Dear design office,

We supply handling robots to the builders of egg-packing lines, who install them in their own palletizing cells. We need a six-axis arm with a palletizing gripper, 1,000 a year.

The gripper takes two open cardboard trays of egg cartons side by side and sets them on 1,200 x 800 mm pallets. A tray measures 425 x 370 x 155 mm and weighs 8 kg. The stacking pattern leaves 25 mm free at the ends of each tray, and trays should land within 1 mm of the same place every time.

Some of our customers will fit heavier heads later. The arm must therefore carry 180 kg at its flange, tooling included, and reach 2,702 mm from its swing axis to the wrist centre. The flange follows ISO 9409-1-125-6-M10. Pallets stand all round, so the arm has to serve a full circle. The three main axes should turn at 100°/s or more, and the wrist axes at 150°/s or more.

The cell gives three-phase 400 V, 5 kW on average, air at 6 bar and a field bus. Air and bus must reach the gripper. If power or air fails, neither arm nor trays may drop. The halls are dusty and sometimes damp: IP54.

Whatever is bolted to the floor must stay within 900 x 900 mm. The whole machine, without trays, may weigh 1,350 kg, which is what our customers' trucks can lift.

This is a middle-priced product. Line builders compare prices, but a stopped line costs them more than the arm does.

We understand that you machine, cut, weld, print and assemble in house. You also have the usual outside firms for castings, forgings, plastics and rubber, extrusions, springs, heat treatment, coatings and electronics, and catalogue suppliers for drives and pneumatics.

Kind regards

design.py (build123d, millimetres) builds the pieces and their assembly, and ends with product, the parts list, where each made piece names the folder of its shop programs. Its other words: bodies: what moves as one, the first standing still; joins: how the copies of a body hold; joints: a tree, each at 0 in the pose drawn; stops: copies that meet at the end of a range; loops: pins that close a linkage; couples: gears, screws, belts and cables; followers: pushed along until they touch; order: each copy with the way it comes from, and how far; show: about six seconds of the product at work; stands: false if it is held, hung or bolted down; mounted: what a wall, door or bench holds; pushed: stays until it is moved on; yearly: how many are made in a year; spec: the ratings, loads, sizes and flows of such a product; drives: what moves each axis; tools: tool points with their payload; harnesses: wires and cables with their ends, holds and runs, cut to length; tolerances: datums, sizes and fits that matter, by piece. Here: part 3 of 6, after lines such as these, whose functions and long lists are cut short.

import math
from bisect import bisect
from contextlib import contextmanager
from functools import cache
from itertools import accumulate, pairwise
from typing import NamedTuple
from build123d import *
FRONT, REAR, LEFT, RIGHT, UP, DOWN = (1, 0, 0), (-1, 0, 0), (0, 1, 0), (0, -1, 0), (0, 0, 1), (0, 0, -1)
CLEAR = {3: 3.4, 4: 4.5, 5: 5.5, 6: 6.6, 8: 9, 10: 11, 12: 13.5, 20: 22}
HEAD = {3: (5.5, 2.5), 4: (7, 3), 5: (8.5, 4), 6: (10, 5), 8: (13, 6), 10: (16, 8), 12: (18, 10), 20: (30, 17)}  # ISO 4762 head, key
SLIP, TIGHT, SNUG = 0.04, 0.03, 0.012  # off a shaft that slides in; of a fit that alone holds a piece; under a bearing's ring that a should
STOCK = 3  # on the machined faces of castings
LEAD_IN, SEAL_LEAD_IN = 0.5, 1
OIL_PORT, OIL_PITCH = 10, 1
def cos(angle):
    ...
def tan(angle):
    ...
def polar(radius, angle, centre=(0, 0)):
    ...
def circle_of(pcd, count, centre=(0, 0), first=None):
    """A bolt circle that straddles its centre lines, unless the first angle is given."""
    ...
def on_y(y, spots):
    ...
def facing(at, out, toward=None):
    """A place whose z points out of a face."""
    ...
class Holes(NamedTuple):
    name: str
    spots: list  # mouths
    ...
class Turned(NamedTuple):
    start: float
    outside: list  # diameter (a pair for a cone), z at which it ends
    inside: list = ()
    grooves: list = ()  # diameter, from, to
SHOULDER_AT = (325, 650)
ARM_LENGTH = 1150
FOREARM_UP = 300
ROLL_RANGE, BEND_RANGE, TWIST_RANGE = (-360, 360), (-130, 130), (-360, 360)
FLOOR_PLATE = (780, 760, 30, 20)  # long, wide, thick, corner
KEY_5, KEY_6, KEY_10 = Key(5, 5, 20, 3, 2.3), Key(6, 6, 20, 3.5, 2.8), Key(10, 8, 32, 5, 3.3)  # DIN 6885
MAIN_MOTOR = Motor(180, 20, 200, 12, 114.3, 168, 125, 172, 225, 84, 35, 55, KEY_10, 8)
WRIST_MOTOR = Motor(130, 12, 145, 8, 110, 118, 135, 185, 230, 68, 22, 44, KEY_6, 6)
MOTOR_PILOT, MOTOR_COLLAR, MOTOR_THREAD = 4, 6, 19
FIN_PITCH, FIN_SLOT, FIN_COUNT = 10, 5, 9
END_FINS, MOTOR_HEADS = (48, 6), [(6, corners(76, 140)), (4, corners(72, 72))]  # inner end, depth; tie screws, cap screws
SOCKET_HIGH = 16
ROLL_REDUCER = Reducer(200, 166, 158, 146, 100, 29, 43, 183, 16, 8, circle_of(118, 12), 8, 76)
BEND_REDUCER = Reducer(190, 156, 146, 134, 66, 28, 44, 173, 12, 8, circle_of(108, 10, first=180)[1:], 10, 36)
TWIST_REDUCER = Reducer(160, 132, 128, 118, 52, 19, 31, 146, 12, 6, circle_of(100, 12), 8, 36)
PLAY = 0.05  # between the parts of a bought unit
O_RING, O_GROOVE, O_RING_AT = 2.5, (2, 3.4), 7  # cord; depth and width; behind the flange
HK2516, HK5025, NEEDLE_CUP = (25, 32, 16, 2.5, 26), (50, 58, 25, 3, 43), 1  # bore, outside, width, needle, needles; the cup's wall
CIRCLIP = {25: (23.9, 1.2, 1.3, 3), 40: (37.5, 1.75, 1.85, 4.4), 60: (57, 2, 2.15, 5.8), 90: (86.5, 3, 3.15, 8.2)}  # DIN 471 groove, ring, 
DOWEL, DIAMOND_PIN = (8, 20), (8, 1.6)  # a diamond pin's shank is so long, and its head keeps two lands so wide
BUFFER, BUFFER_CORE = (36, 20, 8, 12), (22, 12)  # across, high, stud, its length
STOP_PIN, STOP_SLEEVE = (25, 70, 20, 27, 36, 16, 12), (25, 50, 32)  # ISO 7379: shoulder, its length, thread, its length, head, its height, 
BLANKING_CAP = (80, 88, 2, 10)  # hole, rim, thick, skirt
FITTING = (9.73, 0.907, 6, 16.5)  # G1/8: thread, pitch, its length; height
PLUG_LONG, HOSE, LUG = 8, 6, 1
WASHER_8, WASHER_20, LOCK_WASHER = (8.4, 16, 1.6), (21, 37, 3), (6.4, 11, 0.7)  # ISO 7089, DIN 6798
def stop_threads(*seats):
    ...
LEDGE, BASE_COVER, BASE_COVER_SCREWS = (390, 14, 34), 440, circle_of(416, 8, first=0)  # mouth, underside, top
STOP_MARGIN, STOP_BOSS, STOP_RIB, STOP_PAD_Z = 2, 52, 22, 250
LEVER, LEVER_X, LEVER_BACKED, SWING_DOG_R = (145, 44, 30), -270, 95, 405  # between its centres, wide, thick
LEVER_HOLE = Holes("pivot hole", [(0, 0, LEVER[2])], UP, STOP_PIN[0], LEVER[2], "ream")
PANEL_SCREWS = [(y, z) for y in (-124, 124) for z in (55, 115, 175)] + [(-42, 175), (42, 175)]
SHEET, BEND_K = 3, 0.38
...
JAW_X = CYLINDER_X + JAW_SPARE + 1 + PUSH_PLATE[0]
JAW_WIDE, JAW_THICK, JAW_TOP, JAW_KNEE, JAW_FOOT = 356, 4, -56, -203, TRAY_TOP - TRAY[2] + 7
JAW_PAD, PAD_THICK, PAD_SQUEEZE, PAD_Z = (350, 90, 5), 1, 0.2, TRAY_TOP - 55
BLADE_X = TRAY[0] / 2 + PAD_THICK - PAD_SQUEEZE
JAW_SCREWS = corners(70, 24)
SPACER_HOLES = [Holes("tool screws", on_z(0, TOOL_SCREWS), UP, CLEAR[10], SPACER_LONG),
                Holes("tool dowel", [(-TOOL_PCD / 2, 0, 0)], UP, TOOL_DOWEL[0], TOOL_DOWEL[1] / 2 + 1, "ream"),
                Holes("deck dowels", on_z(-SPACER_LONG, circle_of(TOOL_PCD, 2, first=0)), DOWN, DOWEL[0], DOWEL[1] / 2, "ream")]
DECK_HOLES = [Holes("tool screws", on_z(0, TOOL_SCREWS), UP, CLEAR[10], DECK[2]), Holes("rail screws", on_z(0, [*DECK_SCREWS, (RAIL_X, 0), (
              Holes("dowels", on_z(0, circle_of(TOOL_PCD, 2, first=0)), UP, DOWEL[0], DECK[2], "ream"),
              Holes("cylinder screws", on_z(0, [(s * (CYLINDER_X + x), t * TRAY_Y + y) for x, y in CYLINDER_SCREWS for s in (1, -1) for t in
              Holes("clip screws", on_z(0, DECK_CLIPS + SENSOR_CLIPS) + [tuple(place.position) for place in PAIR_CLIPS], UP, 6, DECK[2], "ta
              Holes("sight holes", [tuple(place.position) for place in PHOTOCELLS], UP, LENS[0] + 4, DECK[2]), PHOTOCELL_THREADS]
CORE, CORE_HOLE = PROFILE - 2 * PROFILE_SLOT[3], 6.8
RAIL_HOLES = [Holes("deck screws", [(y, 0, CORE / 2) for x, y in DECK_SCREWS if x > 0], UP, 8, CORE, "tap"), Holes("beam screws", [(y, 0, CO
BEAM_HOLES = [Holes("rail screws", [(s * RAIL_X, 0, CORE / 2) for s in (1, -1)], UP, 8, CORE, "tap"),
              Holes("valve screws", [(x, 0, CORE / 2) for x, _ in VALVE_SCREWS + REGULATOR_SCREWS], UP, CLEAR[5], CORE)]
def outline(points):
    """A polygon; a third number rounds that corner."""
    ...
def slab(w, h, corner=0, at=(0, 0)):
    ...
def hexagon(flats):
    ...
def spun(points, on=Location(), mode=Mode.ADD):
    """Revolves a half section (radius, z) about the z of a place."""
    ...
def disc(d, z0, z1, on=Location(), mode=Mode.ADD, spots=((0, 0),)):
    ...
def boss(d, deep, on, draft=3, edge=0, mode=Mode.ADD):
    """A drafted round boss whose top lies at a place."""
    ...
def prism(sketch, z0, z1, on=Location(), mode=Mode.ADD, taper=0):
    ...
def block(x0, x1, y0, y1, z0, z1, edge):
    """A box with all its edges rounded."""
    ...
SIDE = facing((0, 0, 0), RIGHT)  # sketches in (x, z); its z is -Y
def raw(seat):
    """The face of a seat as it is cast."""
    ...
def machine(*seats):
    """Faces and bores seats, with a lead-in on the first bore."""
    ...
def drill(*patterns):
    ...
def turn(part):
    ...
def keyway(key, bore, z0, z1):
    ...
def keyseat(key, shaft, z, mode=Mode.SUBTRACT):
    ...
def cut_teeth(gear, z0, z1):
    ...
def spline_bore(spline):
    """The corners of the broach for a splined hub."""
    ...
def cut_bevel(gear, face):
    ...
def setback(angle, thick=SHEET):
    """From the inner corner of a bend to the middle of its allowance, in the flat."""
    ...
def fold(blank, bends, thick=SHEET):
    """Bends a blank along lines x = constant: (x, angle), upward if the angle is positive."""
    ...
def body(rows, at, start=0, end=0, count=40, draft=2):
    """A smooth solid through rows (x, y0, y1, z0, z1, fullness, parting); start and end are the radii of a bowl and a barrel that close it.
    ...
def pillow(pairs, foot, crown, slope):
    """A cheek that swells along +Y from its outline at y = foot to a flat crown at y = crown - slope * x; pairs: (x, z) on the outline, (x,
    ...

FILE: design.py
@cache
def turret_skin():
    well = facing((SHOULDER_AT[0], 0, SHOULDER_AT[1]), LEFT)
    with BuildPart() as skin:
        add(pillow(TURRET_RIM, WALL_Y, *FLANK))
        add(block(SHOULDER_AT[0] - ZERO_BLOCK[0] / 2, SHOULDER_AT[0] + ZERO_BLOCK[0] / 2, WALL_Y + 2, WALL_Y + ZERO_BLOCK[1], ZERO_BLOCK[2] - 60, ZERO_BLOCK[2], 5))
        pad = SHOULDER_MOTOR_SEAT.face / 2 - 3
        spun([(0, WELL_Y + STOCK), (pad, WELL_Y + STOCK), (pad + 1, WELL_Y - 2), (WELL_R, WELL_Y - 2, 8), (WELL_R + 5, FLANK[0]), (0, FLANK[0])], well, Mode.SUBTRACT)
        prism(slab(ZERO_NOTCH[0], 2 * ZERO_NOTCH[1], 2, (SHOULDER_AT[0], ZERO_BLOCK[2])), -WALL_Y, -WALL_Y - ZERO_BLOCK[1], SIDE, Mode.SUBTRACT)
        for at in FLANK_BOSSES:
            boss(FLANK_BOSS, 27, facing(at, LEFT), 10, 2)
        for at in FLANK_LEDGES:
            prism(slab(*FLANK_LEDGE), 0, -22, facing(at, LEFT), taper=-5)
        for at, deep in zip(BLANKED_THREADS.spots, (16, 40)):
            boss(16, deep, facing(at, LEFT), 3, 1)
        for at in LIFTING_PADS:
            prism(slab(*LIFTING_PAD[:3], at), -LIFTING_PAD[3], -WALL_Y - 4, SIDE, taper=-1.5)
        spun([(0, DECK_UNDER - STOCK), (DECK_LAND / 2, DECK_UNDER - STOCK), (DECK_LAND / 2, SWING_Z + 4), (DECK_R, SWING_Z + 4, 8), (DECK_R, DECK_TOP, 14), (0, DECK_TOP)])
        boss(SHOULDER_CARRIER_SEAT.face - 6, 2 * STOCK + 2, raw(SHOULDER_CARRIER_SEAT))
        disc(PEDESTAL_NECK, DECK_TOP - 1, SWING_MOTOR_Z, spots=[SWING_MOTOR_XY])
        prism(slab(PEDESTAL[0], *PEDESTAL[:2], SWING_MOTOR_XY), SWING_MOTOR_Z - PEDESTAL[2], SWING_MOTOR_Z + STOCK)
        add(block(*CHIN[:3], WALL_Y + 13, *CHIN[3:], 12))
        add(block(SHOULDER_AT[0] - STOP_BLOCK[0] / 2, SHOULDER_AT[0] + STOP_BLOCK[0] / 2, STOP_Y - STOP_BLOCK[1] / 2 + 4, STOP_Y + STOP_BLOCK[1], CHIN[4] - 10, STOP_BLOCK[2], 2))
        add(block(*POST, 5))
        disc(STOP_BOSS, DECK_UNDER - STOCK, CHIN[3] + 15, spots=[DOG_SEAT.at[:2]])
        disc(ZERO_LUG, SWING_Z + 6, DECK_TOP - 16, spots=[SWING_ZERO])
        prism(outline(EAR), -EAR_Y - EAR_THICK, -EAR_Y, SIDE)
        boss(PIN_BOSS, EAR_Y - PIN_Y + STOCK + 1, raw(EAR_SEAT))
        prism(slab(*RIM_PAD), -RIM_PAD_Y, 10 - EAR_Y, SIDE, taper=-1.5)
        for at in on_y(CLIP_BOSS_Y, WALL_CLIPS):
            boss(CLIP_BOSS, WALL_Y + 2 - CLIP_BOSS_Y, facing(at, RIGHT), 8, 2)
    return skin.part


@cache
def turret_room():
    with BuildPart() as room:
        add(pillow(TURRET_ROOM, WALL_Y + TURRET_WALL, FLANK[0] - TURRET_WALL - 1, FLANK[1]))
        disc(2 * (WELL_R + TURRET_WALL + 3), -FLANK[0], 0, SIDE, Mode.SUBTRACT, [SHOULDER_AT])
        disc(LEAD_HOLE_D, -FLANK[0] + 30, 1 - WALL_Y, SIDE, spots=[LEAD_HOLE])
        disc(BLANKING_CAP[0], -WALL_Y - TURRET_WALL - 5, 1 - WALL_Y, SIDE, spots=TURRET_PRINTS)
    return room.part


@cache
def turret_bores():
    with BuildPart() as bores:
        spun([(DECK_LAND / 2, SWING_Z), (DECK_R - TURRET_WALL, SWING_Z), (DECK_R - TURRET_WALL, DECK_TOP - 18, 8), (DECK_LAND / 2, DECK_TOP - 18, 8)])
        prism(slab(RIM_PAD[0], DECK_R, at=(RIM_PAD[3][0], -DECK_R)), SWING_Z + 6, DECK_TOP, mode=Mode.SUBTRACT)  # solid behind the rim's pad
        spun([(0, DECK_UNDER - 5), (GEAR_ROOM[0] / 2, DECK_UNDER - 5), (GEAR_ROOM[0] / 2, GEAR_ROOM[2], 4), (TUBE_SEAT.cored / 2, GEAR_ROOM[2]), (TUBE_SEAT.cored / 2, DECK_TOP + 1), (0, DECK_TOP + 1)])
        add(block(CHIN[0] + 20, CHIN[1] - 20, CHIN[2] + 20, WALL_Y - 8, CHIN[3] - 20, CHIN[4] - 20, 10))
        disc(STOP_BOSS, DECK_UNDER, CHIN[4], mode=Mode.SUBTRACT, spots=[DOG_SEAT.at[:2]])
        disc(SWING_MOTOR_SEAT.cored, DECK_UNDER - 5, SWING_MOTOR_Z + 5, spots=[SWING_MOTOR_XY])
        prism(slab(*EAR_POCKET), -EAR_Y - EAR_POCKET_DEEP, 1 - EAR_Y, SIDE)
        disc(EAR_SEAT.cored, STOCK - PIN_Y - PIN_SEAT, 5 - PIN_Y, SIDE, spots=[BALANCER_AT])
        disc(SHOULDER_MOTOR_SEAT.cored, -WELL_Y - 5, 10 - WALL_Y, SIDE, spots=[SHOULDER_AT])
    return bores.part


def make_turret():
    with BuildPart() as turret:
        add(turret_skin())
        add(turret_room(), mode=Mode.SUBTRACT)
        add(turret_bores(), mode=Mode.SUBTRACT)
        machine(SWING_CARRIER_SEAT, TUBE_SEAT, PINION_POCKET, SWING_MOTOR_SEAT, SHOULDER_MOTOR_SEAT, SHOULDER_CARRIER_SEAT, INPUT_SEAT, EAR_SEAT, DOG_SEAT)
        drill(*TURRET_HOLES, *FIXTURE_HOLES, DECK_VENTS, KEY_HOLE, SWING_PORTS, SWING_INLET, PEDESTAL_VENT, SHOULDER_OUTLET, SHOULDER_DOWELS)
        drill(*LIFTING_THREADS, BLANKED_THREADS, CHIN_VENTS, SWING_DOWEL, DRAIN, stop_threads(DOG_SEAT), *ZERO_HOLES["Turret"])
    return turret.part


ALONG_ARM = Plane((0, 0, 0), UP, LEFT)


def arm_body(rows, wall=0, **ends):
    return body([(z, wall - half, half - wall, right + wall, left - wall, *section_) for z, half, right, left, *section_ in rows], ALONG_ARM, **ends)

@cache
def arm_skin():
    with BuildPart() as skin:
        add(arm_body(SHANK_ROWS, start=HUB_R, count=24))
        add(arm_body(HEAD_ROWS, end=HEAD_R, count=26))
        boss(2 * COLLAR_R + 10, -80, facing((0, COLLAR_Y - 4, 0), LEFT), 10, 3, Mode.SUBTRACT)  # clears the shoulder reducer
        boss(2 * ELBOW_SWEEP, -80, facing((0, ELBOW_Y - 3, ARM_LENGTH), LEFT), 25, 6, Mode.SUBTRACT)  # clears the elbow housing
        boss(2 * COLLAR_R, COLLAR_Y + STOCK - HUB_WIDEST - 3, raw(SHOULDER_SEAT), 1.5)
        boss(ELBOW_BOSS, 28, raw(ELBOW_CARRIER_SEAT))
        pad = ELBOW_SCREW_SEAT.face / 2 - 3
        spun([(0, STOCK), (pad, STOCK), (pad + 1, -2), (ELBOW_POCKET / 2, -2, 4), (ELBOW_POCKET / 2 + 4, 60), (0, 60)], facing(ELBOW_SCREW_SEAT.at, RIGHT), Mode.SUBTRACT)
        boss(PIN_BOSS, HUB_WIDEST - PIN_Y - 5, raw(CRANK_SEAT), 1.5)
        for at in ARM_PORTS.spots:
            boss(24, 20, facing(at, RIGHT), 15, 2)
        for place in DOG_PLACES:
            dog = place * slab(DOG[0], DOG[3], 5, (0, DOG[3] / 2))
            for side in (1, -1):
                prism(dog, -ARM_PARTING, side * DOG[2] - ARM_PARTING, SIDE, taper=2)
        for seat in COVER_SEATS:
            boss(COVER + 8, -20, seat, 25, 2, Mode.SUBTRACT)
        for at in ARM_CLIPS:
            boss(CLIP_BOSS, 18, facing(at, RIGHT), 15, 2)
        boss(BUFFER[0] + 2, 16, facing(ARM_BUFFERS[0].spots[0], FRONT), 12)
        add(block(*STOP_LUG, 1))
        add(block(*ZERO_PAD, 4))
        for at in ARM_THREADS.spots:
            boss(ARM_BOSS, 9, facing(at, LEFT), 15, 1.5)
        for at in ARM_PADS:
            prism(slab(*ARM_PAD), 0, -8, facing(at, LEFT), taper=-15)
    return skin.part


@cache
def arm_room():
    with BuildPart() as room:
        add(arm_body([ARM_ROOM[0], *SHANK_ROWS[3:], *HEAD_ROWS[1:-3], ARM_ROOM[1]], ARM_WALL, count=22))
        disc(2 * COLLAR_R, -100, 200, SIDE, Mode.SUBTRACT)
        boss(2 * (COLLAR_R + ARM_WALL) + 10, -110, facing((0, COLLAR_Y - 4 - ARM_WALL, 0), LEFT), 10, 10, Mode.SUBTRACT)  # a full wall under the reducer's relief
        disc(ELBOW_POCKET + 2 * ARM_WALL, 0, 200, SIDE, Mode.SUBTRACT, [(0, ARM_LENGTH)])
        boss(2 * (ELBOW_SWEEP + ARM_WALL), -80, facing((0, ELBOW_Y - 3 - ARM_WALL, ARM_LENGTH), LEFT), 25, 6, Mode.SUBTRACT)
        for seat in COVER_SEATS:
            boss(COVER + 10, -40, seat * Pos(0, 0, -17), 20, 4, Mode.SUBTRACT)
            disc(COVER_HOLE, -30, 1, seat)
        boss(BUFFER[0], -25, facing(ARM_BUFFERS[0].spots[0], FRONT) * Pos(0, 0, -26), 20, 4, Mode.SUBTRACT)
    return room.part


@cache
def arm_bores():
    with BuildPart() as bores:
        spun([(0, CUP_FLOOR), (SHOULDER_SEAT.cored / 2, CUP_FLOOR, CUP_ROUND), (SHOULDER_SEAT.cored / 2, COLLAR_Y + 5), (0, COLLAR_Y + 5)], facing((0, 0, 0), LEFT))
        disc(ELBOW_CARRIER_SEAT.cored, -ELBOW_Y - 9, 5 - ELBOW_WEB, SIDE, spots=[(0, ARM_LENGTH)])
        disc(CRANK_SEAT.cored, STOCK - PIN_Y - PIN_SEAT, 5 - PIN_Y, SIDE, spots=[CRANK_AT])
    return bores.part


def make_lower_arm():
    with BuildPart() as arm:
        add(arm_skin())
        add(arm_room(), mode=Mode.SUBTRACT)
        add(arm_bores(), mode=Mode.SUBTRACT)
        machine(SHOULDER_SEAT, ELBOW_CARRIER_SEAT, ELBOW_SCREW_SEAT, CRANK_SEAT)
        drill(*ARM_HOLES, ARM_PORTS, DOG_TOOLING, ARM_TOOLING, ELBOW_DOWEL, ARM_THREADS, *ZERO_HOLES["Lower arm"])
    return arm.part


ALONG_FOREARM = facing((0, 0, FOREARM_UP), FRONT)


def gearbox_section(blend):
    """From the outline of the three motors (0) to the round nose (1)."""
    nose = [(*polar(GEARBOX_NOSE / cos(30), 60 * k + 60), GEARBOX_NOSE - 3) for k in range(6)]
    return outline([tuple(u + (v - u) * blend for u, v in zip(a, b)) for a, b in zip(GEARBOX_REAR, nose)])


@cache
def elbow_skin():
    stations = [(GEARBOX_X - STOCK + (FOREARM_X - GEARBOX_X + 2 * STOCK) * k / 4, blend) for k, blend in enumerate((0, 0.12, 0.45, 0.83, 1))]
    with BuildPart() as skin:
        add(pillow(CHEEK_RIM, *CHEEK_Y, 0))
        spun([(0, RING_Y - STOCK), (RING_R, RING_Y - STOCK), (RING_R - 2, ELBOW_MOTOR_Y - 4, 8), (0, ELBOW_MOTOR_Y - 4)], facing((0, 0, 0), LEFT))
        prism(outline(RECESS), ELBOW_MOTOR_Y - 2, CHEEK_Y[1] + 5, facing((0, 0, 0), LEFT), Mode.SUBTRACT)
        for seat in (ELBOW_MOTOR_SEAT, BRACKET_SEAT):
            boss(seat.face - 6, 12, raw(seat))
        loft([ALONG_FOREARM * Pos(0, 0, x) * gearbox_section(blend) for x, blend in stations])
        for at in BOX_THREADS.spots:
            boss(BOX_BOSS, 34, facing(at, UP), 8, 2)
        boss(30, 10, facing(EYE_THREAD.spots[0], UP), 15)
        disc(ZERO_LUG, -10, -CHEEK_Y[0] - 2, SIDE, spots=[ELBOW_ZERO])
        prism(slab(ZERO_LUG, 30, at=(ELBOW_ZERO[0], ELBOW_ZERO[1] + 15)), -10, -CHEEK_Y[0] - 2, SIDE)
        boss(*ANVIL, ANVIL_FACE, 10, 2)
        for sizes in ELBOW_DOG:
            add(ARM_RAISED * block(STOP_LUG[0] - BUFFER[1] - DOG[0], STOP_LUG[0] - BUFFER[1], *sizes, 3))
    return skin.part


@cache
def elbow_room():
    with BuildPart() as room:
        prism(outline(CHEEK_ROOM), 2 * CHEEK_WALL - CHEEK_Y[1], -CHEEK_Y[0] - CHEEK_WALL, SIDE)
        prism(outline(FEED_RIB), -CHEEK_Y[0] - FEED_RIB_THICK, -CHEEK_Y[0], SIDE, Mode.SUBTRACT)
        disc(2 * (GEARBOX_NOSE - 9), GEARBOX_X, FOREARM_X, ALONG_FOREARM, Mode.SUBTRACT)
        prism(outline(GEARBOX_REAR), GEARBOX_X, BULKHEAD[0] + CHEEK_WALL, ALONG_FOREARM, Mode.SUBTRACT, taper=5)
        with BuildSketch(mode=Mode.PRIVATE) as gears:
            add(outline(GEARBOX_REAR))
            offset(amount=-GEARBOX_WALL)
        prism(gears.sketch, GEARBOX_X - 5, BULKHEAD[0], ALONG_FOREARM, taper=2)
        boss(PINION_BOSS[0], BULKHEAD[0] - PINION_BOSS[1] + 1, facing(PINION_SEAT.at, REAR), mode=Mode.SUBTRACT)
        disc(PINION_SEAT.cored, STOCK - PINION_SEAT.steps[-1][1], 1, facing(PINION_SEAT.at, REAR))
        spun([(0, BULKHEAD[0] - 1), (GEARBOX_SEAT.cored / 2, BULKHEAD[0] - 1), (GEARBOX_SEAT.cored / 2, SEAL_BOSS[1]), (SEAL_BOSS[0] / 2, SEAL_BOSS[1]), (SEAL_BOSS[0] / 2 + 2, BULKHEAD[1]),
              (NOSE_BORE / 2 + 18, BULKHEAD[1], 12), (NOSE_BORE / 2 + 18, FOREARM_X - 48, 12), (NOSE_BORE / 2, FOREARM_X - 28, 8), (NOSE_BORE / 2, FOREARM_X + 5), (0, FOREARM_X + 5)], ALONG_FOREARM)
        spun([(0, RING_Y - 5), (ELBOW_SEAT.cored / 2, RING_Y - 5), (ELBOW_SEAT.cored / 2, RING_FLOOR, 3), (ELBOW_MOTOR_SEAT.cored / 2, RING_FLOOR),
              (ELBOW_MOTOR_SEAT.cored / 2, ELBOW_MOTOR_Y + 5), (0, ELBOW_MOTOR_Y + 5)], facing((0, 0, 0), LEFT))
        disc(CHEEK_PRINT[1], -CHEEK_Y[0] - CHEEK_WALL - 1, 1 - CHEEK_Y[0], SIDE, spots=[CHEEK_PRINT[0]])
    return room.part


def make_elbow_housing():
    with BuildPart() as housing:
        add(elbow_skin())
        add(elbow_room(), mode=Mode.SUBTRACT)
        prism(slab(300, 284, at=(0, -14)), GEARBOX_X - STOCK - 1, GEARBOX_X, ALONG_FOREARM, Mode.SUBTRACT)  # face for the motor plate
        machine(ELBOW_SEAT, ELBOW_MOTOR_SEAT, BRACKET_SEAT, GEARBOX_SEAT, PINION_SEAT, NOSE_SEAT)
        drill(*ELBOW_HOLES, ELBOW_TOOLING, ELBOW_PORTS, BULKHEAD_HOLES, EYE_THREAD, *ZERO_HOLES["Elbow housing"])
    return housing.part


def forearm_shape(stock):
    """Along z, with the pads toward +y. The stock lies on the flange, the spigot and the drum's face."""
    (rim, thick, hub), rear, front = FOREARM_FLANGE, FOREARM_X - SPIGOT[1] - stock, DRUM_X[1] + stock
    drum, seat = ROLL_REDUCER.flange / 2, FOREARM_X + thick
    with BuildPart() as skin:
        spun([(0, rear - 4 * stock), (SPIGOT[0] / 2 - SLIP / 2 + stock - LEAD_IN, rear), (SPIGOT[0] / 2 - SLIP / 2 + stock, rear + LEAD_IN), (SPIGOT[0] / 2 - SLIP / 2 + stock, FOREARM_X - 2 * stock),
              (rim + stock, FOREARM_X - 0.6 * stock), (rim + stock, seat + 0.7 * stock), (hub + 3, seat + 1.7 * stock), (hub + 3, seat + 2 * STOCK), (hub, seat + 30, 12), (FOREARM_R + 2, seat + 34, 20),
              (FOREARM_R, DRUM_X[0] - 2, 16), (drum, DRUM_X[0] + 2, 10), (drum, front), (0, front + 3 * stock)])
        for along, long, wide, top in FOREARM_PADS:
            prism(slab(wide + 4, long + 4, 8), top - 26, top, facing((0, 0, along), LEFT), taper=4)
        along, long, wide, top = FOREARM_SADDLE
        prism(slab(wide + 2, long + 2, 4), top - 16, top, facing((0, 0, along), LEFT), taper=4)
        wide, end_, top = FOREARM_RIB
        prism(slab(wide + 6, 70, 8), top - 30, top, facing((0, 0, end_ - 33), LEFT), taper=5)
        start, end_, radius = FOREARM_BAND
        revolve(Plane.XZ * outline([(radius - 8, start - 8), (radius, start), (radius, end_), (radius - 8, end_ + 8)]), Axis.Z, 180)
        along, long, high, face = DRUM_PAD
        for side in (1, -1):
            prism(slab(24, long + 2, 3, (face - 12, 0)), 0, side * high / 2, facing((0, 0, along), LEFT), taper=2)
        start, end_, wide, proud = DRUM_SEAM
        prism(slab(wide, end_ - start), 0, -2 * proud, facing((drum + proud, 0, (start + end_) / 2), FRONT), taper=-30)
    return skin.part


@cache
def forearm_room():
    with BuildPart() as room:
        spun([(0, FOREARM_X - 12), (FOREARM_MOUTH, FOREARM_X - 12), *FOREARM_CORE, (ROLL_SEAT.cored / 2, DRUM_X[1] + 5), (0, DRUM_X[1] + 5)])
    return room.part


def make_forearm():
    with BuildPart() as forearm:
        add(forearm_shape(0))
        add(forearm_room(), mode=Mode.SUBTRACT)
        machine(ROLL_SEAT, DRUM_SEAL_SEAT)
        drill(*FOREARM_HOLES, DRUM_PORT, *ZERO_HOLES["Forearm"])
    return forearm.part


@cache
def neck_skin():
    left, right = TRUNNION_Y + STOCK, KNUCKLE_Y + STOCK
    with BuildPart() as skin:
        spun([(0, NECK[0][1]), *NECK[:-1], (NECK[-1][0], NECK_END + STOCK), (0, NECK_END + STOCK)], facing((0, 0, 0), REAR))
        spun([(0, -left), (KNUCKLE_R - 1.5, -left), (KNUCKLE_R, 0), (KNUCKLE_R - 1.5, right), (0, right)], SIDE)
        for port in NECK_PORTS:
            boss(22, 8, facing(port.spots[0], port.out), 30)
        prism(slab(18, 24, 3), 0, -14, facing(NECK_PAD, LEFT), taper=-6)
    return skin.part


@cache
def neck_room():
    with BuildPart() as room:
        spun([(0, KNUCKLE_Y + 5), (KNUCKLE_BORE / 2, KNUCKLE_Y + 5), (KNUCKLE_BORE / 2, -KNUCKLE_FLOOR, 2), (KNUCKLE_LEFT.cored / 2, -KNUCKLE_FLOOR), (KNUCKLE_LEFT.cored / 2, -TRUNNION_Y - 5), (0, -TRUNNION_Y - 5)], SIDE)
        disc(NECK_BORE.cored, 10, NECK_END + 5, facing((0, 0, 0), REAR))
    return room.part


def make_wrist_neck():
    with BuildPart() as neck:
        add(neck_skin())
        add(neck_room(), mode=Mode.SUBTRACT)
        machine(NECK_BORE, KNUCKLE_RIGHT, KNUCKLE_LEFT)
        drill(*NECK_HOLES, *NECK_PORTS, *KNUCKLE_PORTS, *ZERO_HOLES["Wrist neck"])
    return neck.part


def gear_case(radius):
    return slab(CASE_LONG + 2 * radius, 2 * radius, radius, (CASE_LONG / 2, 0))


@cache
def tilt_casting():
    rim = TWIST_REDUCER.flange / 2
    with BuildPart() as casting:
        add(block(50, TWIST_SEAT_X - 14, RIGHT_CHEEK_Y + 2, CHEEK_IN + 12, -52, 52, 12))
        spun([(0, 110), (48, 110), (rim, 148, 15), (rim, TWIST_SEAT_X + STOCK), (0, TWIST_SEAT_X + STOCK)], facing((0, 0, 0), FRONT))
        disc(2 * (KNUCKLE_R + KNUCKLE_GAP), -CHEEK_IN, CHEEK_IN, SIDE, Mode.SUBTRACT)
        for limit in BEND_RANGE:
            spun([(0, SCOOP[0][1]), *SCOOP, (0, SCOOP[-1][1])], Rot(0, limit, 0) * facing((0, 0, 0), REAR), Mode.SUBTRACT)
        spun([(0, CHEEK_IN), (BEND_REDUCER.flange / 2, CHEEK_IN, 3), (BEND_REDUCER.flange / 2, STOCK - RIGHT_CHEEK_Y), (0, STOCK - RIGHT_CHEEK_Y)], SIDE)
        prism(gear_case(CASE_R), -CASE_Y - STOCK, -CHEEK_IN, SIDE)
        disc(SEAL_RIM, -CHEEK_IN, -TRUNNION_Y - KNUCKLE_GAP, SIDE)
        prism(gear_case(CASE_ROOM), -CASE_Y - STOCK, -INNER_CLIP, SIDE, Mode.SUBTRACT)
        disc(BEND_SEAT.cored, CHEEK_IN - 0.5, STOCK - RIGHT_CHEEK_Y, SIDE, Mode.SUBTRACT)
        disc(CHEEK_SEAT.cored, -INNER_CLIP, 0, SIDE, Mode.SUBTRACT)
        for d, depth in TWIST_SEAT.steps:
            disc(d - 2 * STOCK, -depth, STOCK, facing(TWIST_SEAT.at, FRONT), Mode.SUBTRACT)
        disc(LAY_SEAT.cored, -INNER_CLIP, LAY_SEAT.steps[-1][1] - INNER_CLIP, SIDE, Mode.SUBTRACT, [(LAY_X, 0)])
        prism(slab(*TILT_POCKET), -RIGHT_CHEEK_Y, TILT_FLOOR, SIDE, Mode.SUBTRACT, taper=2)
    return casting.part


def make_tilting_body():
    with BuildPart() as tilt:
        add(tilt_casting())
        prism(gear_case(CASE_R + 2), -CASE_Y - STOCK, -CASE_Y, SIDE, Mode.SUBTRACT)  # face for the lid
        machine(BEND_SEAT, CHEEK_SEAT, LAY_SEAT, TWIST_SEAT)
        drill(*TILT_HOLES, KEEPER_THREADS, BEVEL_PORTS, *ZERO_HOLES["Tilting body"])
    return tilt.part


# ---------------------------------------------------------------- plate and sheet pieces


def make_floor_plate():
    with BuildPart() as plate:
        prism(slab(*FLOOR_PLATE[:2], FLOOR_PLATE[3]), -FLOOR_PLATE[2], 0)
        drill(*FLOOR_HOLES)
    return plate.part


def pierced(shape, *patterns):
    """A blank with round holes: (diameter, centres)."""
    with BuildSketch() as blank:
        add(shape)
        for d, spots in patterns:
            with Locations(*spots):
                Circle(d / 2, mode=Mode.SUBTRACT)
    return blank.sketch


def panel_blank():
    with BuildSketch() as blank:
        add(pierced(slab(*PANEL), (CLEAR[6], [*PANEL_SCREWS, *SHELF_SCREWS, PANEL_EARTH]), (CLEAR[4], SOCKET_SCREWS), (OIL_PORT + 0.5, [AIR_INLET])))
        add(slab(SOCKET_HOLE[0] + 1, SOCKET_HOLE[1] + 1, 3, SOCKET_AT), mode=Mode.SUBTRACT)
    return blank.sketch


def make_connector_panel():
    with BuildPart() as panel:
        extrude(panel_blank(), SHEET)
    return panel.part


def gasket_blank():
    with BuildSketch() as blank:
        add(pierced(slab(*PANEL), (LIMITER[1], PANEL_SCREWS)))
        add(slab(*GASKET_MOUTH), mode=Mode.SUBTRACT)
    return blank.sketch


def make_panel_gasket():
    with BuildPart() as gasket:
        extrude(gasket_blank(), GASKET)
    return gasket.part


def hatch_blank():
    return pierced(slab(*HATCH), (CLEAR[6], HATCH_SCREWS + CELL_CLIPS))


def make_battery_hatch():
    with BuildPart() as hatch:
        extrude(hatch_blank(), SHEET)
    return hatch.part


def hatch_gasket_blank():
    with BuildSketch() as blank:
        add(pierced(slab(*HATCH), (LIMITER[1], HATCH_SCREWS)))
        add(slab(*HATCH_MOUTH), mode=Mode.SUBTRACT)
    return blank.sketch


def make_hatch_gasket():
    with BuildPart() as gasket:
        extrude(hatch_gasket_blank(), GASKET)
    return gasket.part


def base_cover_blank():
    return pierced(Circle(BASE_COVER / 2), (CLEAR[6], BASE_COVER_SCREWS))


def make_base_cover():
    blank = base_cover_blank()
    with BuildPart() as cover:
        extrude(blank, SHEET)
    return cover.part


def make_base_gasket():
    with BuildPart() as gasket:
        ring(LEDGE[0], BASE_COVER, 0, GASKET)
        disc(LIMITER[1], 0, GASKET, mode=Mode.SUBTRACT, spots=BASE_COVER_SCREWS)
    return gasket.part


def lever_blank():
    return slab(LEVER[0] + LEVER[1], LEVER[1], LEVER[1] / 2, (-LEVER[0] / 2, 0))


def make_stop_lever():
    with BuildPart() as lever:
        prism(lever_blank(), 0, LEVER[2])
        drill(LEVER_HOLE)
    return lever.part


def shelf_blank():
    """x runs rearward from the shelf's front end."""
    line = SHELF[0] - PANEL_X - 2 * SHEET + setback(90)
    level = line + setback(90) - SHELF[2] - SHEET
    spots = [(SHELF[0] - SHELF_CLIP[0], -SHELF_CLIP[1])] + [(level + z, y) for y, z in SHELF_SCREWS]
    return pierced(slab(level + SHELF_TOP, 2 * SHELF[1], 6, ((level + SHELF_TOP) / 2, 0)), (CLEAR[6], spots)), [(line, 90)]

def make_board_shelf():
    with BuildPart() as shelf:
        fold(*shelf_blank())
        drill(SHELF_THREADS)
    return shelf.part


def bracket_blank():
    """x runs up from the elbow axis, y rearward."""
    corner = setback(90, BRACKET_THICK)
    line, (rear, front) = BRACKET_Z - BRACKET_THICK + corner, BRACKET_X
    level = line + corner + ELBOW_MOTOR_Y
    tab = level - BRACKET_END - BRACKET_THICK + corner
    clip_at = tab + corner + BRACKET_Z - BRACKET_THICK - WAIST_CLIP[1]
    shape = outline([(0, 114, 6), (66, 100, 6), (126, -front, 10), (tab - 70, -front, 10), (tab - 25, -rear - 28, 10), (clip_at + 12, -rear - 28, 6), (clip_at + 12, -rear, 6), (110, -rear, 20), (0, 142, 6)])
    return pierced(shape, (CLEAR[8], [(z, -x) for x, z in BRACKET_SCREWS]), (CLEAR[6], [(level - BRACKET_CLIP[1], -BRACKET_CLIP[0]), (clip_at, -WAIST_CLIP[0])])), [(line, 90), (tab, 90)]


def make_cable_bracket():
    with BuildPart() as bracket:
        fold(*bracket_blank(), BRACKET_THICK)
    return bracket.part


def clamp_plate_blank():
    with BuildSketch() as blank:
        add(pierced(outline(CLAMP_PLATE), (CLEAR[8], CLAMP_PLATE_SCREWS), (CLEAR[6], [(END_CLAMP_AT * Pos(*at)).position for at in END_CLAMP_SCREWS])))
        add(slab(*GREASE_WINDOW), mode=Mode.SUBTRACT)
        Circle(BEND_CAP.outside[1][0] / 2 + 0.4, mode=Mode.SUBTRACT)
        fillet(blank.vertices().sort_by_distance((0, 0, 0))[:2], 2)
    return blank.sketch


def make_clamp_plate():
    blank = clamp_plate_blank()
    with BuildPart() as plate:
        extrude(blank, SHEET, UP)
    return plate.part


def cover_blank():
    return pierced(Circle(COVER / 2), (CLEAR[5], COVER_SCREWS))


def make_arm_cover():
    blank = cover_blank()
    with BuildPart() as cover:
        extrude(blank, SHEET)
    return cover.part


def shim_blank():
    return pierced(Circle(LAY_CARTRIDGE.outside[-1][0] / 2), (CARTRIDGE + 1, [(0, 0)]), (CLEAR[6], CARTRIDGE_SCREWS))


def make_cartridge_shim():
    blank = shim_blank()
    with BuildPart() as shim:
        extrude(blank, MESH_SHIM)
    return shim.part


def jaw_blank():
    """x runs down from the jaw's top edge."""
    crank, corner, back = JAW_X - BLADE_X, JAW_THICK * tan(45 / 2), setback(45, JAW_THICK)
    knee = JAW_TOP - JAW_KNEE + back
    heel = knee + crank / cos(45) - corner + 2 * back
    foot = heel + back + JAW_KNEE - crank - corner - JAW_FOOT
    return pierced(slab(foot, JAW_WIDE, 6, (foot / 2, 0)), (CLEAR[6], [(JAW_TOP - CYLINDER_Z - z, y) for y, z in JAW_SCREWS])), [(knee, 45), (heel, -45)]


def make_jaw():
    with BuildPart() as jaw:
        fold(*jaw_blank(), JAW_THICK)
    return jaw.part


def make_jaw_pad():
    with BuildPart() as pad:
        prism(slab(*JAW_PAD), 0, PAD_THICK)
    return pad.part


def deck_blank():
    return pierced(slab(*DECK[:2], DECK[3]), (SPACER.inside[0][0], [(0, 0)]))


def make_gripper_deck():
    with BuildPart() as deck:
        prism(deck_blank(), -DECK[2], 0)
        drill(*DECK_HOLES)
    return deck.part


def foam_blank():
    """A key reaches the screws of valves and regulator through the holes."""
    return pierced(slab(*FOAM[:2]), (PROFILE_SLOT[2], [at[:2] for at in BEAM_HOLES[1].spots]))


def make_foam_strip():
    with BuildPart() as strip:
        prism(foam_blank(), 0, FOAM[2])
    return strip.part


def profile_outline():
    """A 45 x 45 extrusion with four 10 mm T-slots."""
    (mouth, lip, width, depth, floor), h = PROFILE_SLOT, PROFILE / 2
    side = [(h - 1.5, h), (mouth / 2, h), (mouth / 2, h - lip), (width / 2, h - lip), (width / 2, h - depth + (width - floor) / 2), (floor / 2, h - depth)]
    face = side + [(-x, y) for x, y in side[::-1]]
    return [*face, *[(-y, x) for x, y in face], *[(-x, -y) for x, y in face], *[(y, -x) for x, y in face]]


def make_gripper_rail():
    with BuildPart() as rail:
        prism(pierced(outline(profile_outline()), (CORE_HOLE, [(0, 0)])), -RAIL_LONG / 2, RAIL_LONG / 2, facing((0, 0, 0), FRONT))
        drill(*RAIL_HOLES)
    return rail.part


def make_gripper_beam():
    with BuildPart() as beam:
        prism(pierced(outline(profile_outline()), (CORE_HOLE, [(0, 0)])), -BEAM_LONG / 2, BEAM_LONG / 2, facing((0, 0, 0), FRONT))
        drill(*BEAM_HOLES)
    return beam.part


# ---------------------------------------------------------------- moulded pieces: the halves of the boot meet on y = 0


def boot_place(row):
    return Pos(row[0], 0, row[1]) * Rot(0, row[2], 0)


def boot_shape(wall):
    """The boot's outside, or with a wall its room."""
    at, across, end_ = BOOT_SPOUT
    with BuildPart() as shape:
        for rows in (BOOT_TRUNK, BOOT_POUCH):
            loft([boot_place(row) * Face(Wire.make_circle(row[3] / 2 - wall)) for row in rows])
        disc(BOOT_WAIST - 2 * wall, 0, WAIST_LONG, boot_place(BOOT_TRUNK[0]))
        for row, way_ in BOOT_CUFFS:
            disc(row[3] - 2 * wall, 0, way_ * CUFF_LONG, boot_place(row))
        disc(across - 2 * wall, 0, BOOT_Y - end_, SIDE, spots=[at])
    return shape.part


def boot_half(keep):
    with BuildPart() as half:
        add(boot_shape(0))
        add(boot_shape(BOOT_WALL), mode=Mode.SUBTRACT)
        split(bisect_by=Plane.XZ, keep=keep)
    return half.part


def make_left_boot_half():
    return boot_half(Keep.BOTTOM)


def make_right_boot_half():
    return boot_half(Keep.TOP)


# ---------------------------------------------------------------- milled and turned pieces


def make_motor_plate():
    with BuildPart() as plate:
        prism(outline(GEARBOX_REAR), PLATE_X, GEARBOX_X)
        machine(*PLATE_MOTOR_SEATS, PLATE_BEARING_SEAT)
        drill(*PLATE_HOLES, PLATE_PORTS)
    return plate.part


def make_wrist_lid():
    with BuildPart() as lid:
        prism(gear_case(CASE_R), 0, LID[0])
        prism(gear_case(LID[2]), LID[0], LID[1])
        chamfer(lid.edges().group_by(Axis.Z)[-1], LID[3])
        machine(IDLER_SEAT)
        drill(*LID_HOLES, IDLER_SCREW, LID_PORTS)
    return lid.part


def make_cable_tube():
    with BuildPart() as tube:
        turn(CABLE_TUBE)
        drill(TUBE_HOLES)
    return tube.part


def make_cable_riser():
    with BuildPart() as riser:
        turn(CABLE_RISER)
    return riser.part


def make_balancer_pin():
    with BuildPart() as pin:
        turn(BALANCER_PIN)
    return pin.part


def make_neck_sleeve():
    with BuildPart() as sleeve:
        turn(NECK_SLEEVE)
        drill(*SLEEVE_HOLES)
    return sleeve.part


def make_trunnion():
    with BuildPart() as trunnion:
        turn(TRUNNION)
        drill(TRUNNION_HOLES)
    return trunnion.part


def make_lay_cartridge():
    with BuildPart() as housing:
        turn(LAY_CARTRIDGE)
        drill(LAY_HOLES)
    return housing.part


def make_idler_pin():
    with BuildPart() as pin:
        turn(IDLER_PIN)
        drill(IDLER_THREAD)
    return pin.part


def make_bend_cap():
    with BuildPart() as cap:
        turn(BEND_CAP)
        drill(CAP_HOLES)
    return cap.part


def make_tool_flange():
    with BuildPart() as flange:
        turn(TOOL_FLANGE)
        drill(*FLANGE_HOLES, *ZERO_HOLES["Tool flange"])
    return flange.part


def make_gripper_spacer():
    with BuildPart() as spacer:
        turn(SPACER)
        drill(*SPACER_HOLES)
    return spacer.part


# ---------------------------------------------------------------- gears and shafts


def make_swing_pinion():
    with BuildPart() as pinion:
        turn(SWING_PINION_SHAFT)
        cut_teeth(SWING_PINION, PINION_TIP, SWING_TEETH[1] - SWING_MOTOR_Z)
        keyway(KEY_10, MAIN_MOTOR.shaft, PINION_KEYED, -MOTOR_COLLAR)
    return pinion.part


def wrist_pinion(blank, gear, teeth_at, keyed_from):
    with BuildPart() as pinion:
        turn(blank)
        cut_teeth(gear, teeth_at, teeth_at + WHEEL_WIDE)
        keyway(KEY_6, WRIST_MOTOR.shaft, keyed_from, -MOTOR_COLLAR)
    return pinion.part


def make_roll_pinion():
    return wrist_pinion(ROLL_PINION, PINIONS["Roll"], ROLL_TEETH[0], -WRIST_MOTOR.reach)


def make_bend_pinion():
    return wrist_pinion(BEND_PINION, PINIONS["Bend"], BEND_PINION.start, BEND_PINION.start)


def make_twist_pinion():
    return wrist_pinion(TWIST_PINION, PINIONS["Twist"], TWIST_PINION.start, TWIST_PINION.start)


def wrist_wheel(blank, gear, teeth_at):
    with BuildPart() as wheel:
        turn(blank)
        cut_teeth(gear, teeth_at, teeth_at + WHEEL_WIDE)
        keyway(KEY_5, blank.inside[-1][0], blank.start, blank.inside[-1][1])
    return wheel.part


def make_roll_wheel():
    return wrist_wheel(ROLL_WHEEL, WHEELS["Roll"], ROLL_X)


def make_bend_wheel():
    return wrist_wheel(BEND_WHEEL, WHEELS["Bend"], BEND_X)


def make_twist_wheel():
    return wrist_wheel(TWIST_WHEEL, WHEELS["Twist"], TWIST_X)


def shaft_keys(stock, stations):
    """A tube is keyed at both ends, the bar only in its wheel."""
    return [stations[0] + KEY_FROM_END] + [stations[3] - KEY_FROM_END] * bool(stock[1])


def long_shaft(stock, stations):
    """Pressed in its wheel. A tube is pressed in its spline end too; the bar takes its own in a socket, with a cross pin."""
    (d, wall, seat, grip), (rear, wheel, socket, front) = stock, stations
    inner, tight = d / 2 - wall if wall else 0, (seat + grip) / 2
    nose = [(d / 2, socket), (tight, socket), (tight, front)] if wall else [(d / 2, front)]
    with BuildPart() as shaft:
        spun([(inner, rear), (tight, rear), (tight, wheel), (d / 2, wheel), *nose, (inner, front)])
        for z in shaft_keys(stock, stations):
            keyseat(KEY_5, seat, z)
        if not wall:
            machine(TWIST_SOCKET)
            drill(CROSS_HOLE)
    return shaft.part


def make_roll_shaft():
    return long_shaft(ROLL_TUBE, ROLL_SHAFT)


def make_bend_shaft():
    return long_shaft(BEND_TUBE, BEND_SHAFT)


def make_twist_shaft():
    return long_shaft(TWIST_BAR, TWIST_SHAFT)


def splined(blank, spline):
    with BuildPart() as end_:
        turn(blank)
        cut_teeth(spline, blank.grooves[0][2], blank.outside[-1][1])
        if blank.inside:
            keyway(KEY_5, blank.inside[0][0], blank.start, blank.start + SOCKET_DEEP - 2)
        else:
            drill(CROSS_HOLE)
    return end_.part


def make_roll_spline_end():
    return splined(ROLL_END, ROLL_SPLINE)


def make_bend_spline_end():
    return splined(BEND_END, BEND_SPLINE)


def make_twist_spline_end():
    return splined(TWIST_END, SPLINE)


def mitre_gear(blank, gear, face, spline, z0, z1):
    with BuildPart() as bevel:
        turn(blank)
        cut_bevel(gear, face)
        prism(outline(spline_bore(spline)), z0, z1, mode=Mode.SUBTRACT)
    return bevel.part


def make_bend_bevel():
    return mitre_gear(BEND_BEVEL, LARGE_BEVEL, LARGE_FACE, BEND_SPLINE, *BEND_SPLINED)


def make_bend_input_bevel():
    return mitre_gear(BEND_INPUT_BEVEL, LARGE_BEVEL, LARGE_FACE, SPLINE, LARGE_FACE[0], BEND_HUB)


def make_twist_bevel():
    return mitre_gear(TWIST_BEVEL, SMALL_BEVEL, SMALL_FACE, SPLINE, SMALL_FACE[0], SPLINED_TO)


def make_twist_input_bevel():
    return mitre_gear(TWIST_INPUT_BEVEL, SMALL_BEVEL, SMALL_FACE, SPLINE, SMALL_FACE[0], TWIST_HUB)


def make_transfer_gear():
    with BuildPart() as gear:
        turn(TRANSFER_SHAFT)
        cut_teeth(TRANSFER, *TRANSFER_Y)
        cut_teeth(SPLINE, TRANSFER_SHAFT.start, SPLINE_RELIEF[0])
        drill(TRANSFER_THREAD)
    return gear.part


def make_idler_gear():
    with BuildPart() as gear:
        turn(IDLER)
        cut_teeth(TRANSFER, *IDLER_Y)
    return gear.part


# ---------------------------------------------------------------- bought: standard parts


def ring(bore, outside, z0, z1, mode=Mode.ADD):
    spun([(bore / 2, z0), (outside / 2, z0), (outside / 2, z1), (bore / 2, z1)], mode=mode)


def make_screw(d, length):
    head, key = HEAD[d]
    with BuildPart() as screw:
        spun([(0, -length), (0.42 * d, -length), (d / 2, 0.08 * d - length), (d / 2, 0), (head / 2, 0), (head / 2, 0.9 * d), (head / 2 - 0.1 * d, d), (0, d)])
        prism(hexagon(key), 0.45 * d, d, mode=Mode.SUBTRACT)
    return screw.part


def make_nut(d, flats, high, collar=0):
    with BuildPart() as nut:
        prism(pierced(hexagon(flats), (d, [(0, 0)])), 0, high)
        if collar:
            ring(d, 0.9 * flats, high, collar)
    return nut.part


def make_earth_stud():
    with BuildPart() as stud:
        disc(6, -EARTH_STUD[0], 0)
        chamfer(stud.edges().filter_by(GeomType.CIRCLE), LEAD_IN)
    return stud.part


def make_forearm_screw():
    """The captive washer bears on z = 0."""
    with BuildPart() as screw:
        add(Pos(0, 0, WASHER_8[2]) * make_screw(*FOREARM_SCREW))
        disc(WASHER_8[1], 0, WASHER_8[2])
    return screw.part


def make_washer(bore, outside, thick):
    with BuildPart() as washer:
        ring(bore, outside, 0, thick)
    return washer.part


def make_dowel(d, length):
    with BuildPart() as dowel:
        disc(d, 0, length)
        chamfer(dowel.edges().filter_by(GeomType.CIRCLE), d / 10)
    return dowel.part


def make_diamond_pin(d, length):
    """Its head is relieved along x, toward the round dowel or the pilot."""
    shank, land = DIAMOND_PIN
    with BuildPart() as pin:
        add(make_dowel(d, length))
        ring(d - 1.2, d + 1, shank - 1, shank + 0.5, Mode.SUBTRACT)  # grinding undercut
        for side in (1, -1):
            relief = outline([(side * x, y) for x, y in ((land / 2, -d / 2), (0.4 * d, 0), (land / 2, d / 2), (d, d / 2), (d, -d / 2))])
            prism(relief, shank, length, mode=Mode.SUBTRACT)
    return pin.part


def make_key(key):
    with BuildPart() as feather:
        prism(slab(key.length, key.width, key.width / 2), 0, key.height)
    return feather.part


def make_circlip(d):
    bore, thick, _, rim = CIRCLIP[d]
    with BuildPart() as clip:
        ring(bore, bore + 2 * rim, 0, thick)
        prism(slab(d, d / 8, at=(d / 2, 0)), 0, thick, mode=Mode.SUBTRACT)
    return clip.part


def raceway(size, side, play=0):
    """The grooved face of the inner (side -1) or outer (1) ring."""
    bore, outside, width = size
    land, dip = (bore + outside) / 4 + side * (0.09 * (outside - bore) - play), side * 0.05 * (outside - bore)
    return [(land, 0.25 * width), (land + dip, 0.4 * width), (land + dip, 0.6 * width), (land, 0.75 * width)]


def make_bearing_ring(size, side):
    race, seat = raceway(size, side), size[side > 0] / 2
    with BuildPart() as bearing_ring:
        spun([(seat, 0), (race[0][0], 0), *race, (race[0][0], size[2]), (seat, size[2])])
    return bearing_ring.part


def make_ball_cage(size):
    inner, outer = raceway(size, -1, PLAY / 2), raceway(size, 1, PLAY / 2)
    with BuildPart() as cage:
        spun([(inner[0][0], 0.4), *inner, (inner[0][0], size[2] - 0.4), (outer[0][0], size[2] - 0.4), *outer[::-1], (outer[0][0], 0.4)])
    return cage.part


def make_needle_cup(size):
    bore, outside, width, needle, _ = size
    with BuildPart() as cup:
        Cylinder(outside / 2, width)
        fillet(cup.edges().filter_by(GeomType.CIRCLE), 0.8 * NEEDLE_CUP)  # drawn and rolled over
        Cylinder(outside / 2 - NEEDLE_CUP, width - 2 * NEEDLE_CUP, mode=Mode.SUBTRACT)
        Cylinder(bore / 2 + 0.2 * needle, width, mode=Mode.SUBTRACT)  # the lips keep the cage in
    return Pos(0, 0, width / 2) * cup.part


def make_needles(size):
    bore, _, width, needle, count = size
    middle, room = (bore + needle) / 2, width - 2 * NEEDLE_CUP
    with BuildPart() as needles:
        Cylinder(middle + 0.25 * needle, room - 0.2)  # the cage
        Cylinder(middle - 0.2 * needle, room, mode=Mode.SUBTRACT)
        with PolarLocations(middle, count):
            Cylinder(needle / 2 - 0.01, room - 0.4 * needle - 0.6)
    return Pos(0, 0, width / 2) * needles.part


def make_lip_seal(bore, outside, width):
    """The open side, at z = 0, faces the grease."""
    skin = min(width / 4, 2)
    with BuildPart() as seal:
        spun([(bore / 2, 0.75 * skin), (bore / 2 + 1.5 * skin, 0), (bore / 2 + 2 * skin, width - skin), (outside / 2 - skin, width - skin), (outside / 2 - skin, 0), (outside / 2, 0), (outside / 2, width), (bore / 2 + skin, width)])
    return seal.part


def make_o_ring(bore):
    with BuildPart() as o_ring:
        Torus(bore / 2 - O_GROOVE[0] + O_RING / 2, O_RING / 2)
    return o_ring.part


def make_grease_plug():
    with BuildPart() as plug:
        disc(OIL_PORT, -PLUG_LONG, 0)
        prism(hexagon(5), -4, 0, mode=Mode.SUBTRACT)
    return plug.part


def make_buffer():
    across, high, stud, length = BUFFER
    with BuildPart() as buffer:
        spun([(0, -length), (stud / 2, -length), (stud / 2, 0), (across / 2, 0), (across / 2 - 1, high, 3), (BUFFER_CORE[0] / 2, high), (BUFFER_CORE[0] / 2, BUFFER_CORE[1]), (0, BUFFER_CORE[1])])
    return buffer.part


def make_stop_pin():
    """The shoulder bears on z = 0."""
    shoulder, long, d, threaded, head, high, key = STOP_PIN
    with BuildPart() as pin:
        turn(Turned(-threaded, [(d, 0), (shoulder - SLIP, long), (head, long + high)]))
        prism(hexagon(key), long + high / 2, long + high, mode=Mode.SUBTRACT)
    return pin.part


def make_blanking_cap():
    hole, rim, thick, skirt = BLANKING_CAP
    with BuildPart() as cap:
        disc(rim, 0, thick)
        ring(hole - 2 * thick, hole + 3 * TIGHT, -skirt, 0)
    return cap.part

def make_cable_gland():
    with BuildPart() as gland:
        ring(TRUNK, RISER_TUBE[1] + 1, -GLAND[0], 0)
        ring(TRUNK, RISER_TUBE[0], 0, GLAND[1])
    return gland.part


def make_standoff():
    with BuildPart() as standoff:
        prism(hexagon(5.5), 0, STANDOFF)
        disc(3, -6, 0)
        disc(3, STANDOFF - 6, STANDOFF, mode=Mode.SUBTRACT)
    return standoff.part


def clip_eye(bundle):
    return facing((bundle / 2 + CLIP_REACH, 0, bundle / 2 + CLIP_LINER), LEFT)


def make_p_clip(bundle):
    reach = bundle / 2 + CLIP_REACH
    with BuildPart() as clip:
        prism(pierced(slab(reach + 8, CLIP_WIDE, at=(reach / 2 - 4, 0)), (CLEAR[6], [(0, 0)])), 0, CLIP_LEG)
        disc(bundle + 2 * CLIP_LINER - 0.2, -CLIP_WIDE / 2, CLIP_WIDE / 2, clip_eye(bundle))
        disc(bundle, -CLIP_WIDE, CLIP_WIDE, clip_eye(bundle), Mode.SUBTRACT)
    return clip.part


def make_boot_clamp(side):
    """The foot (-1) or the strap (1) of a hinged clamp."""
    eye, (x, _, z), reach = clip_eye(BOOT_WAIST), STRAP_THREAD.spots[0], BOOT_WAIST / 2 + CLIP_REACH
    with BuildPart() as half:
        prism(pierced(slab(reach + 8, CLIP_WIDE, at=(reach / 2 - 4, 0)), (CLEAR[6], [(0, 0)])), 0, CLIP_LEG)
        disc(BOOT_WAIST + 2 * CLIP_LINER - 0.2, -CLIP_WIDE / 2, CLIP_WIDE / 2, eye)
        prism(slab(2 * CLIP_REACH, CLIP_WIDE, at=(x - 1, 0)), z - STRAP_THREAD.depth, z + CLIP_LINER)
        disc(BOOT_WAIST, -CLIP_WIDE, CLIP_WIDE, eye, Mode.SUBTRACT)
        disc(CLEAR[5] if side > 0 else STRAP_THREAD.d, z - STRAP_THREAD.depth, z + CLIP_LINER, mode=Mode.SUBTRACT, spots=[(x, 0)])
        split(bisect_by=Plane.XY.offset(z), keep=Keep.TOP if side > 0 else Keep.BOTTOM)
    return half.part


def make_cable_tie(bore):
    wide, thick, head = CABLE_TIE
    with BuildPart() as tie:
        ring(bore, bore + 2 * thick, -wide / 2, wide / 2)
        prism(slab(head, head, 1, (0, -(bore + thick + head) / 2)), -wide / 2 - thick, wide / 2 + thick)
    return tie.part


def make_air_fitting():
    thread, _, length, high = FITTING
    with BuildPart() as fitting:
        disc(thread, -length, 0)
        prism(hexagon(13), 0, 8)
        disc(12, 8, high)
        spun([(0, -length), (2, -length), (2, 3), (HOSE / 2, 3), (HOSE / 2, high), (0, high)], mode=Mode.SUBTRACT)
    return fitting.part


def make_air_inlet():
    with BuildPart() as inlet:
        disc(OIL_PORT, -FITTING[3], 0)
        prism(hexagon(17), 0, 7)
        disc(13, 7, 22)
        disc(HOSE, -FITTING[3], 22, mode=Mode.SUBTRACT)
    return inlet.part


# ---------------------------------------------------------------- bought: servomotors; the flange lies on z = 0 and the shaft points to -z


def motor_section(motor, across):
    """A square whose corners are hollowed for the screws."""
    return pierced(slab(across, across, across / 7), (0.22 * motor.pcd, circle_of(motor.pcd, 4)))


def motor_bearing_size(motor):
    return motor.shaft + 5, 2 * motor.shaft + 6, motor.thick - 3


def motor_sockets(motor):
    """The feet of the power socket and of the encoder socket."""
    if motor == MAIN_MOTOR:
        return facing((0, motor.across / 2 - 4, (motor.wound + motor.braked) / 2), LEFT), facing((0, motor.cap / 2 + 22, (motor.braked + motor.length) / 2), LEFT)
    return Pos(19, 43, motor.braked), Pos(-19, 43, motor.braked + 10)


def make_motor_frame(motor):
    bore, outside, width = motor_bearing_size(motor)
    with BuildPart() as frame:
        prism(pierced(slab(motor.flange, motor.flange, motor.flange / 8), (CLEAR[motor.screw], circle_of(motor.pcd, 4))), 0, motor.thick)
        disc(motor.pilot - SLIP, -MOTOR_PILOT, 0)
        with BuildSketch(Plane.XY.offset(motor.thick)):
            add(motor_section(motor, motor.across))
            with GridLocations(motor.across, FIN_PITCH, 2, round(FIN_COUNT * motor.across / MAIN_MOTOR.across)):
                Rectangle(motor.across / 8, FIN_SLOT, mode=Mode.SUBTRACT)
        extrude(amount=motor.wound - motor.thick)
        spun([(0, -MOTOR_PILOT), (bore / 2 + 0.5, -MOTOR_PILOT), (bore / 2 + 0.5, motor.thick - width), (outside / 2, motor.thick - width), (outside / 2, motor.thick),
              (0.4 * motor.across, motor.thick), (0.4 * motor.across, motor.wound), (0, motor.wound)], mode=Mode.SUBTRACT)
    return frame.part


def make_motor_stator(motor):
    with BuildPart() as stator:
        ring(0.5 * motor.across, 0.8 * motor.across, motor.thick + 18, motor.wound - 18)
        ring(0.55 * motor.across, 0.74 * motor.across, motor.thick + 3, motor.wound - 3)
    return stator.part


def make_motor_rotor(motor):
    journal, brake = motor_bearing_size(motor)[0] - 2 * PLAY, motor.wound + motor.thick + 3
    with BuildPart() as rotor:
        turn(Turned(-motor.reach, [(motor.shaft - SLIP / 2, -MOTOR_COLLAR), (journal, motor.thick + PLAY), (journal + 6, motor.thick + 18), (0.5 * motor.across - 1.5, motor.wound - 18),
                                   (journal + 6, motor.wound - PLAY), (journal, brake), (0.6 * motor.across, brake + 5), (12, motor.length - 26), (0.6 * motor.cap, motor.length - 24)]))
        keyseat(motor.key, motor.shaft, motor.key_at)
        drill(motor_thread(motor))
    return rotor.part


def motor_thread(motor):
    return Holes("shaft end", [(0, 0, -motor.reach)], DOWN, motor.tapped, MOTOR_THREAD, "tap")


def make_motor_bearing(motor):
    return make_washer(*motor_bearing_size(motor))


def make_motor_brake(motor):
    (_, outside, width), disc_at = motor_bearing_size(motor), motor.wound + motor.thick + 3
    with BuildPart() as brake:
        prism(motor_section(motor, motor.across - 4), motor.wound, motor.braked)
        if motor == MAIN_MOTOR:
            for y in (FIN_PITCH * (k - FIN_COUNT // 2) for k in range(FIN_COUNT)):  # the fins run on, and over the end
                for side in (1, -1):
                    root, rim, inner = side * 7 * motor.across / 16, side * motor.across / 2, side * END_FINS[0]
                    slot = outline([(root, motor.wound), (rim, motor.wound), (rim, motor.braked), (inner, motor.braked), (inner, motor.braked - END_FINS[1]), (root, motor.braked - END_FINS[1])])
                    prism(slot, y - FIN_SLOT / 2, y + FIN_SLOT / 2, SIDE, Mode.SUBTRACT)
            for d, spots in MOTOR_HEADS:
                disc(HEAD[d][0], motor.braked, motor.braked + d, spots=spots)
                for at in spots:
                    prism(hexagon(HEAD[d][1]), d / 2, d, Pos(*at, motor.braked), Mode.SUBTRACT)
        disc(23 if motor == MAIN_MOTOR else 17, 0, SOCKET_HIGH, motor_sockets(motor)[0])
        spun([(0, motor.wound), (outside / 2, motor.wound), (outside / 2, motor.wound + width), (outside / 2 - 5, motor.wound + width), (outside / 2 - 5, disc_at - 0.3),
              (0.31 * motor.across, disc_at - 0.3), (0.31 * motor.across, disc_at + 5.3), (8, disc_at + 5.3), (8, motor.braked), (0, motor.braked)], mode=Mode.SUBTRACT)
    return brake.part
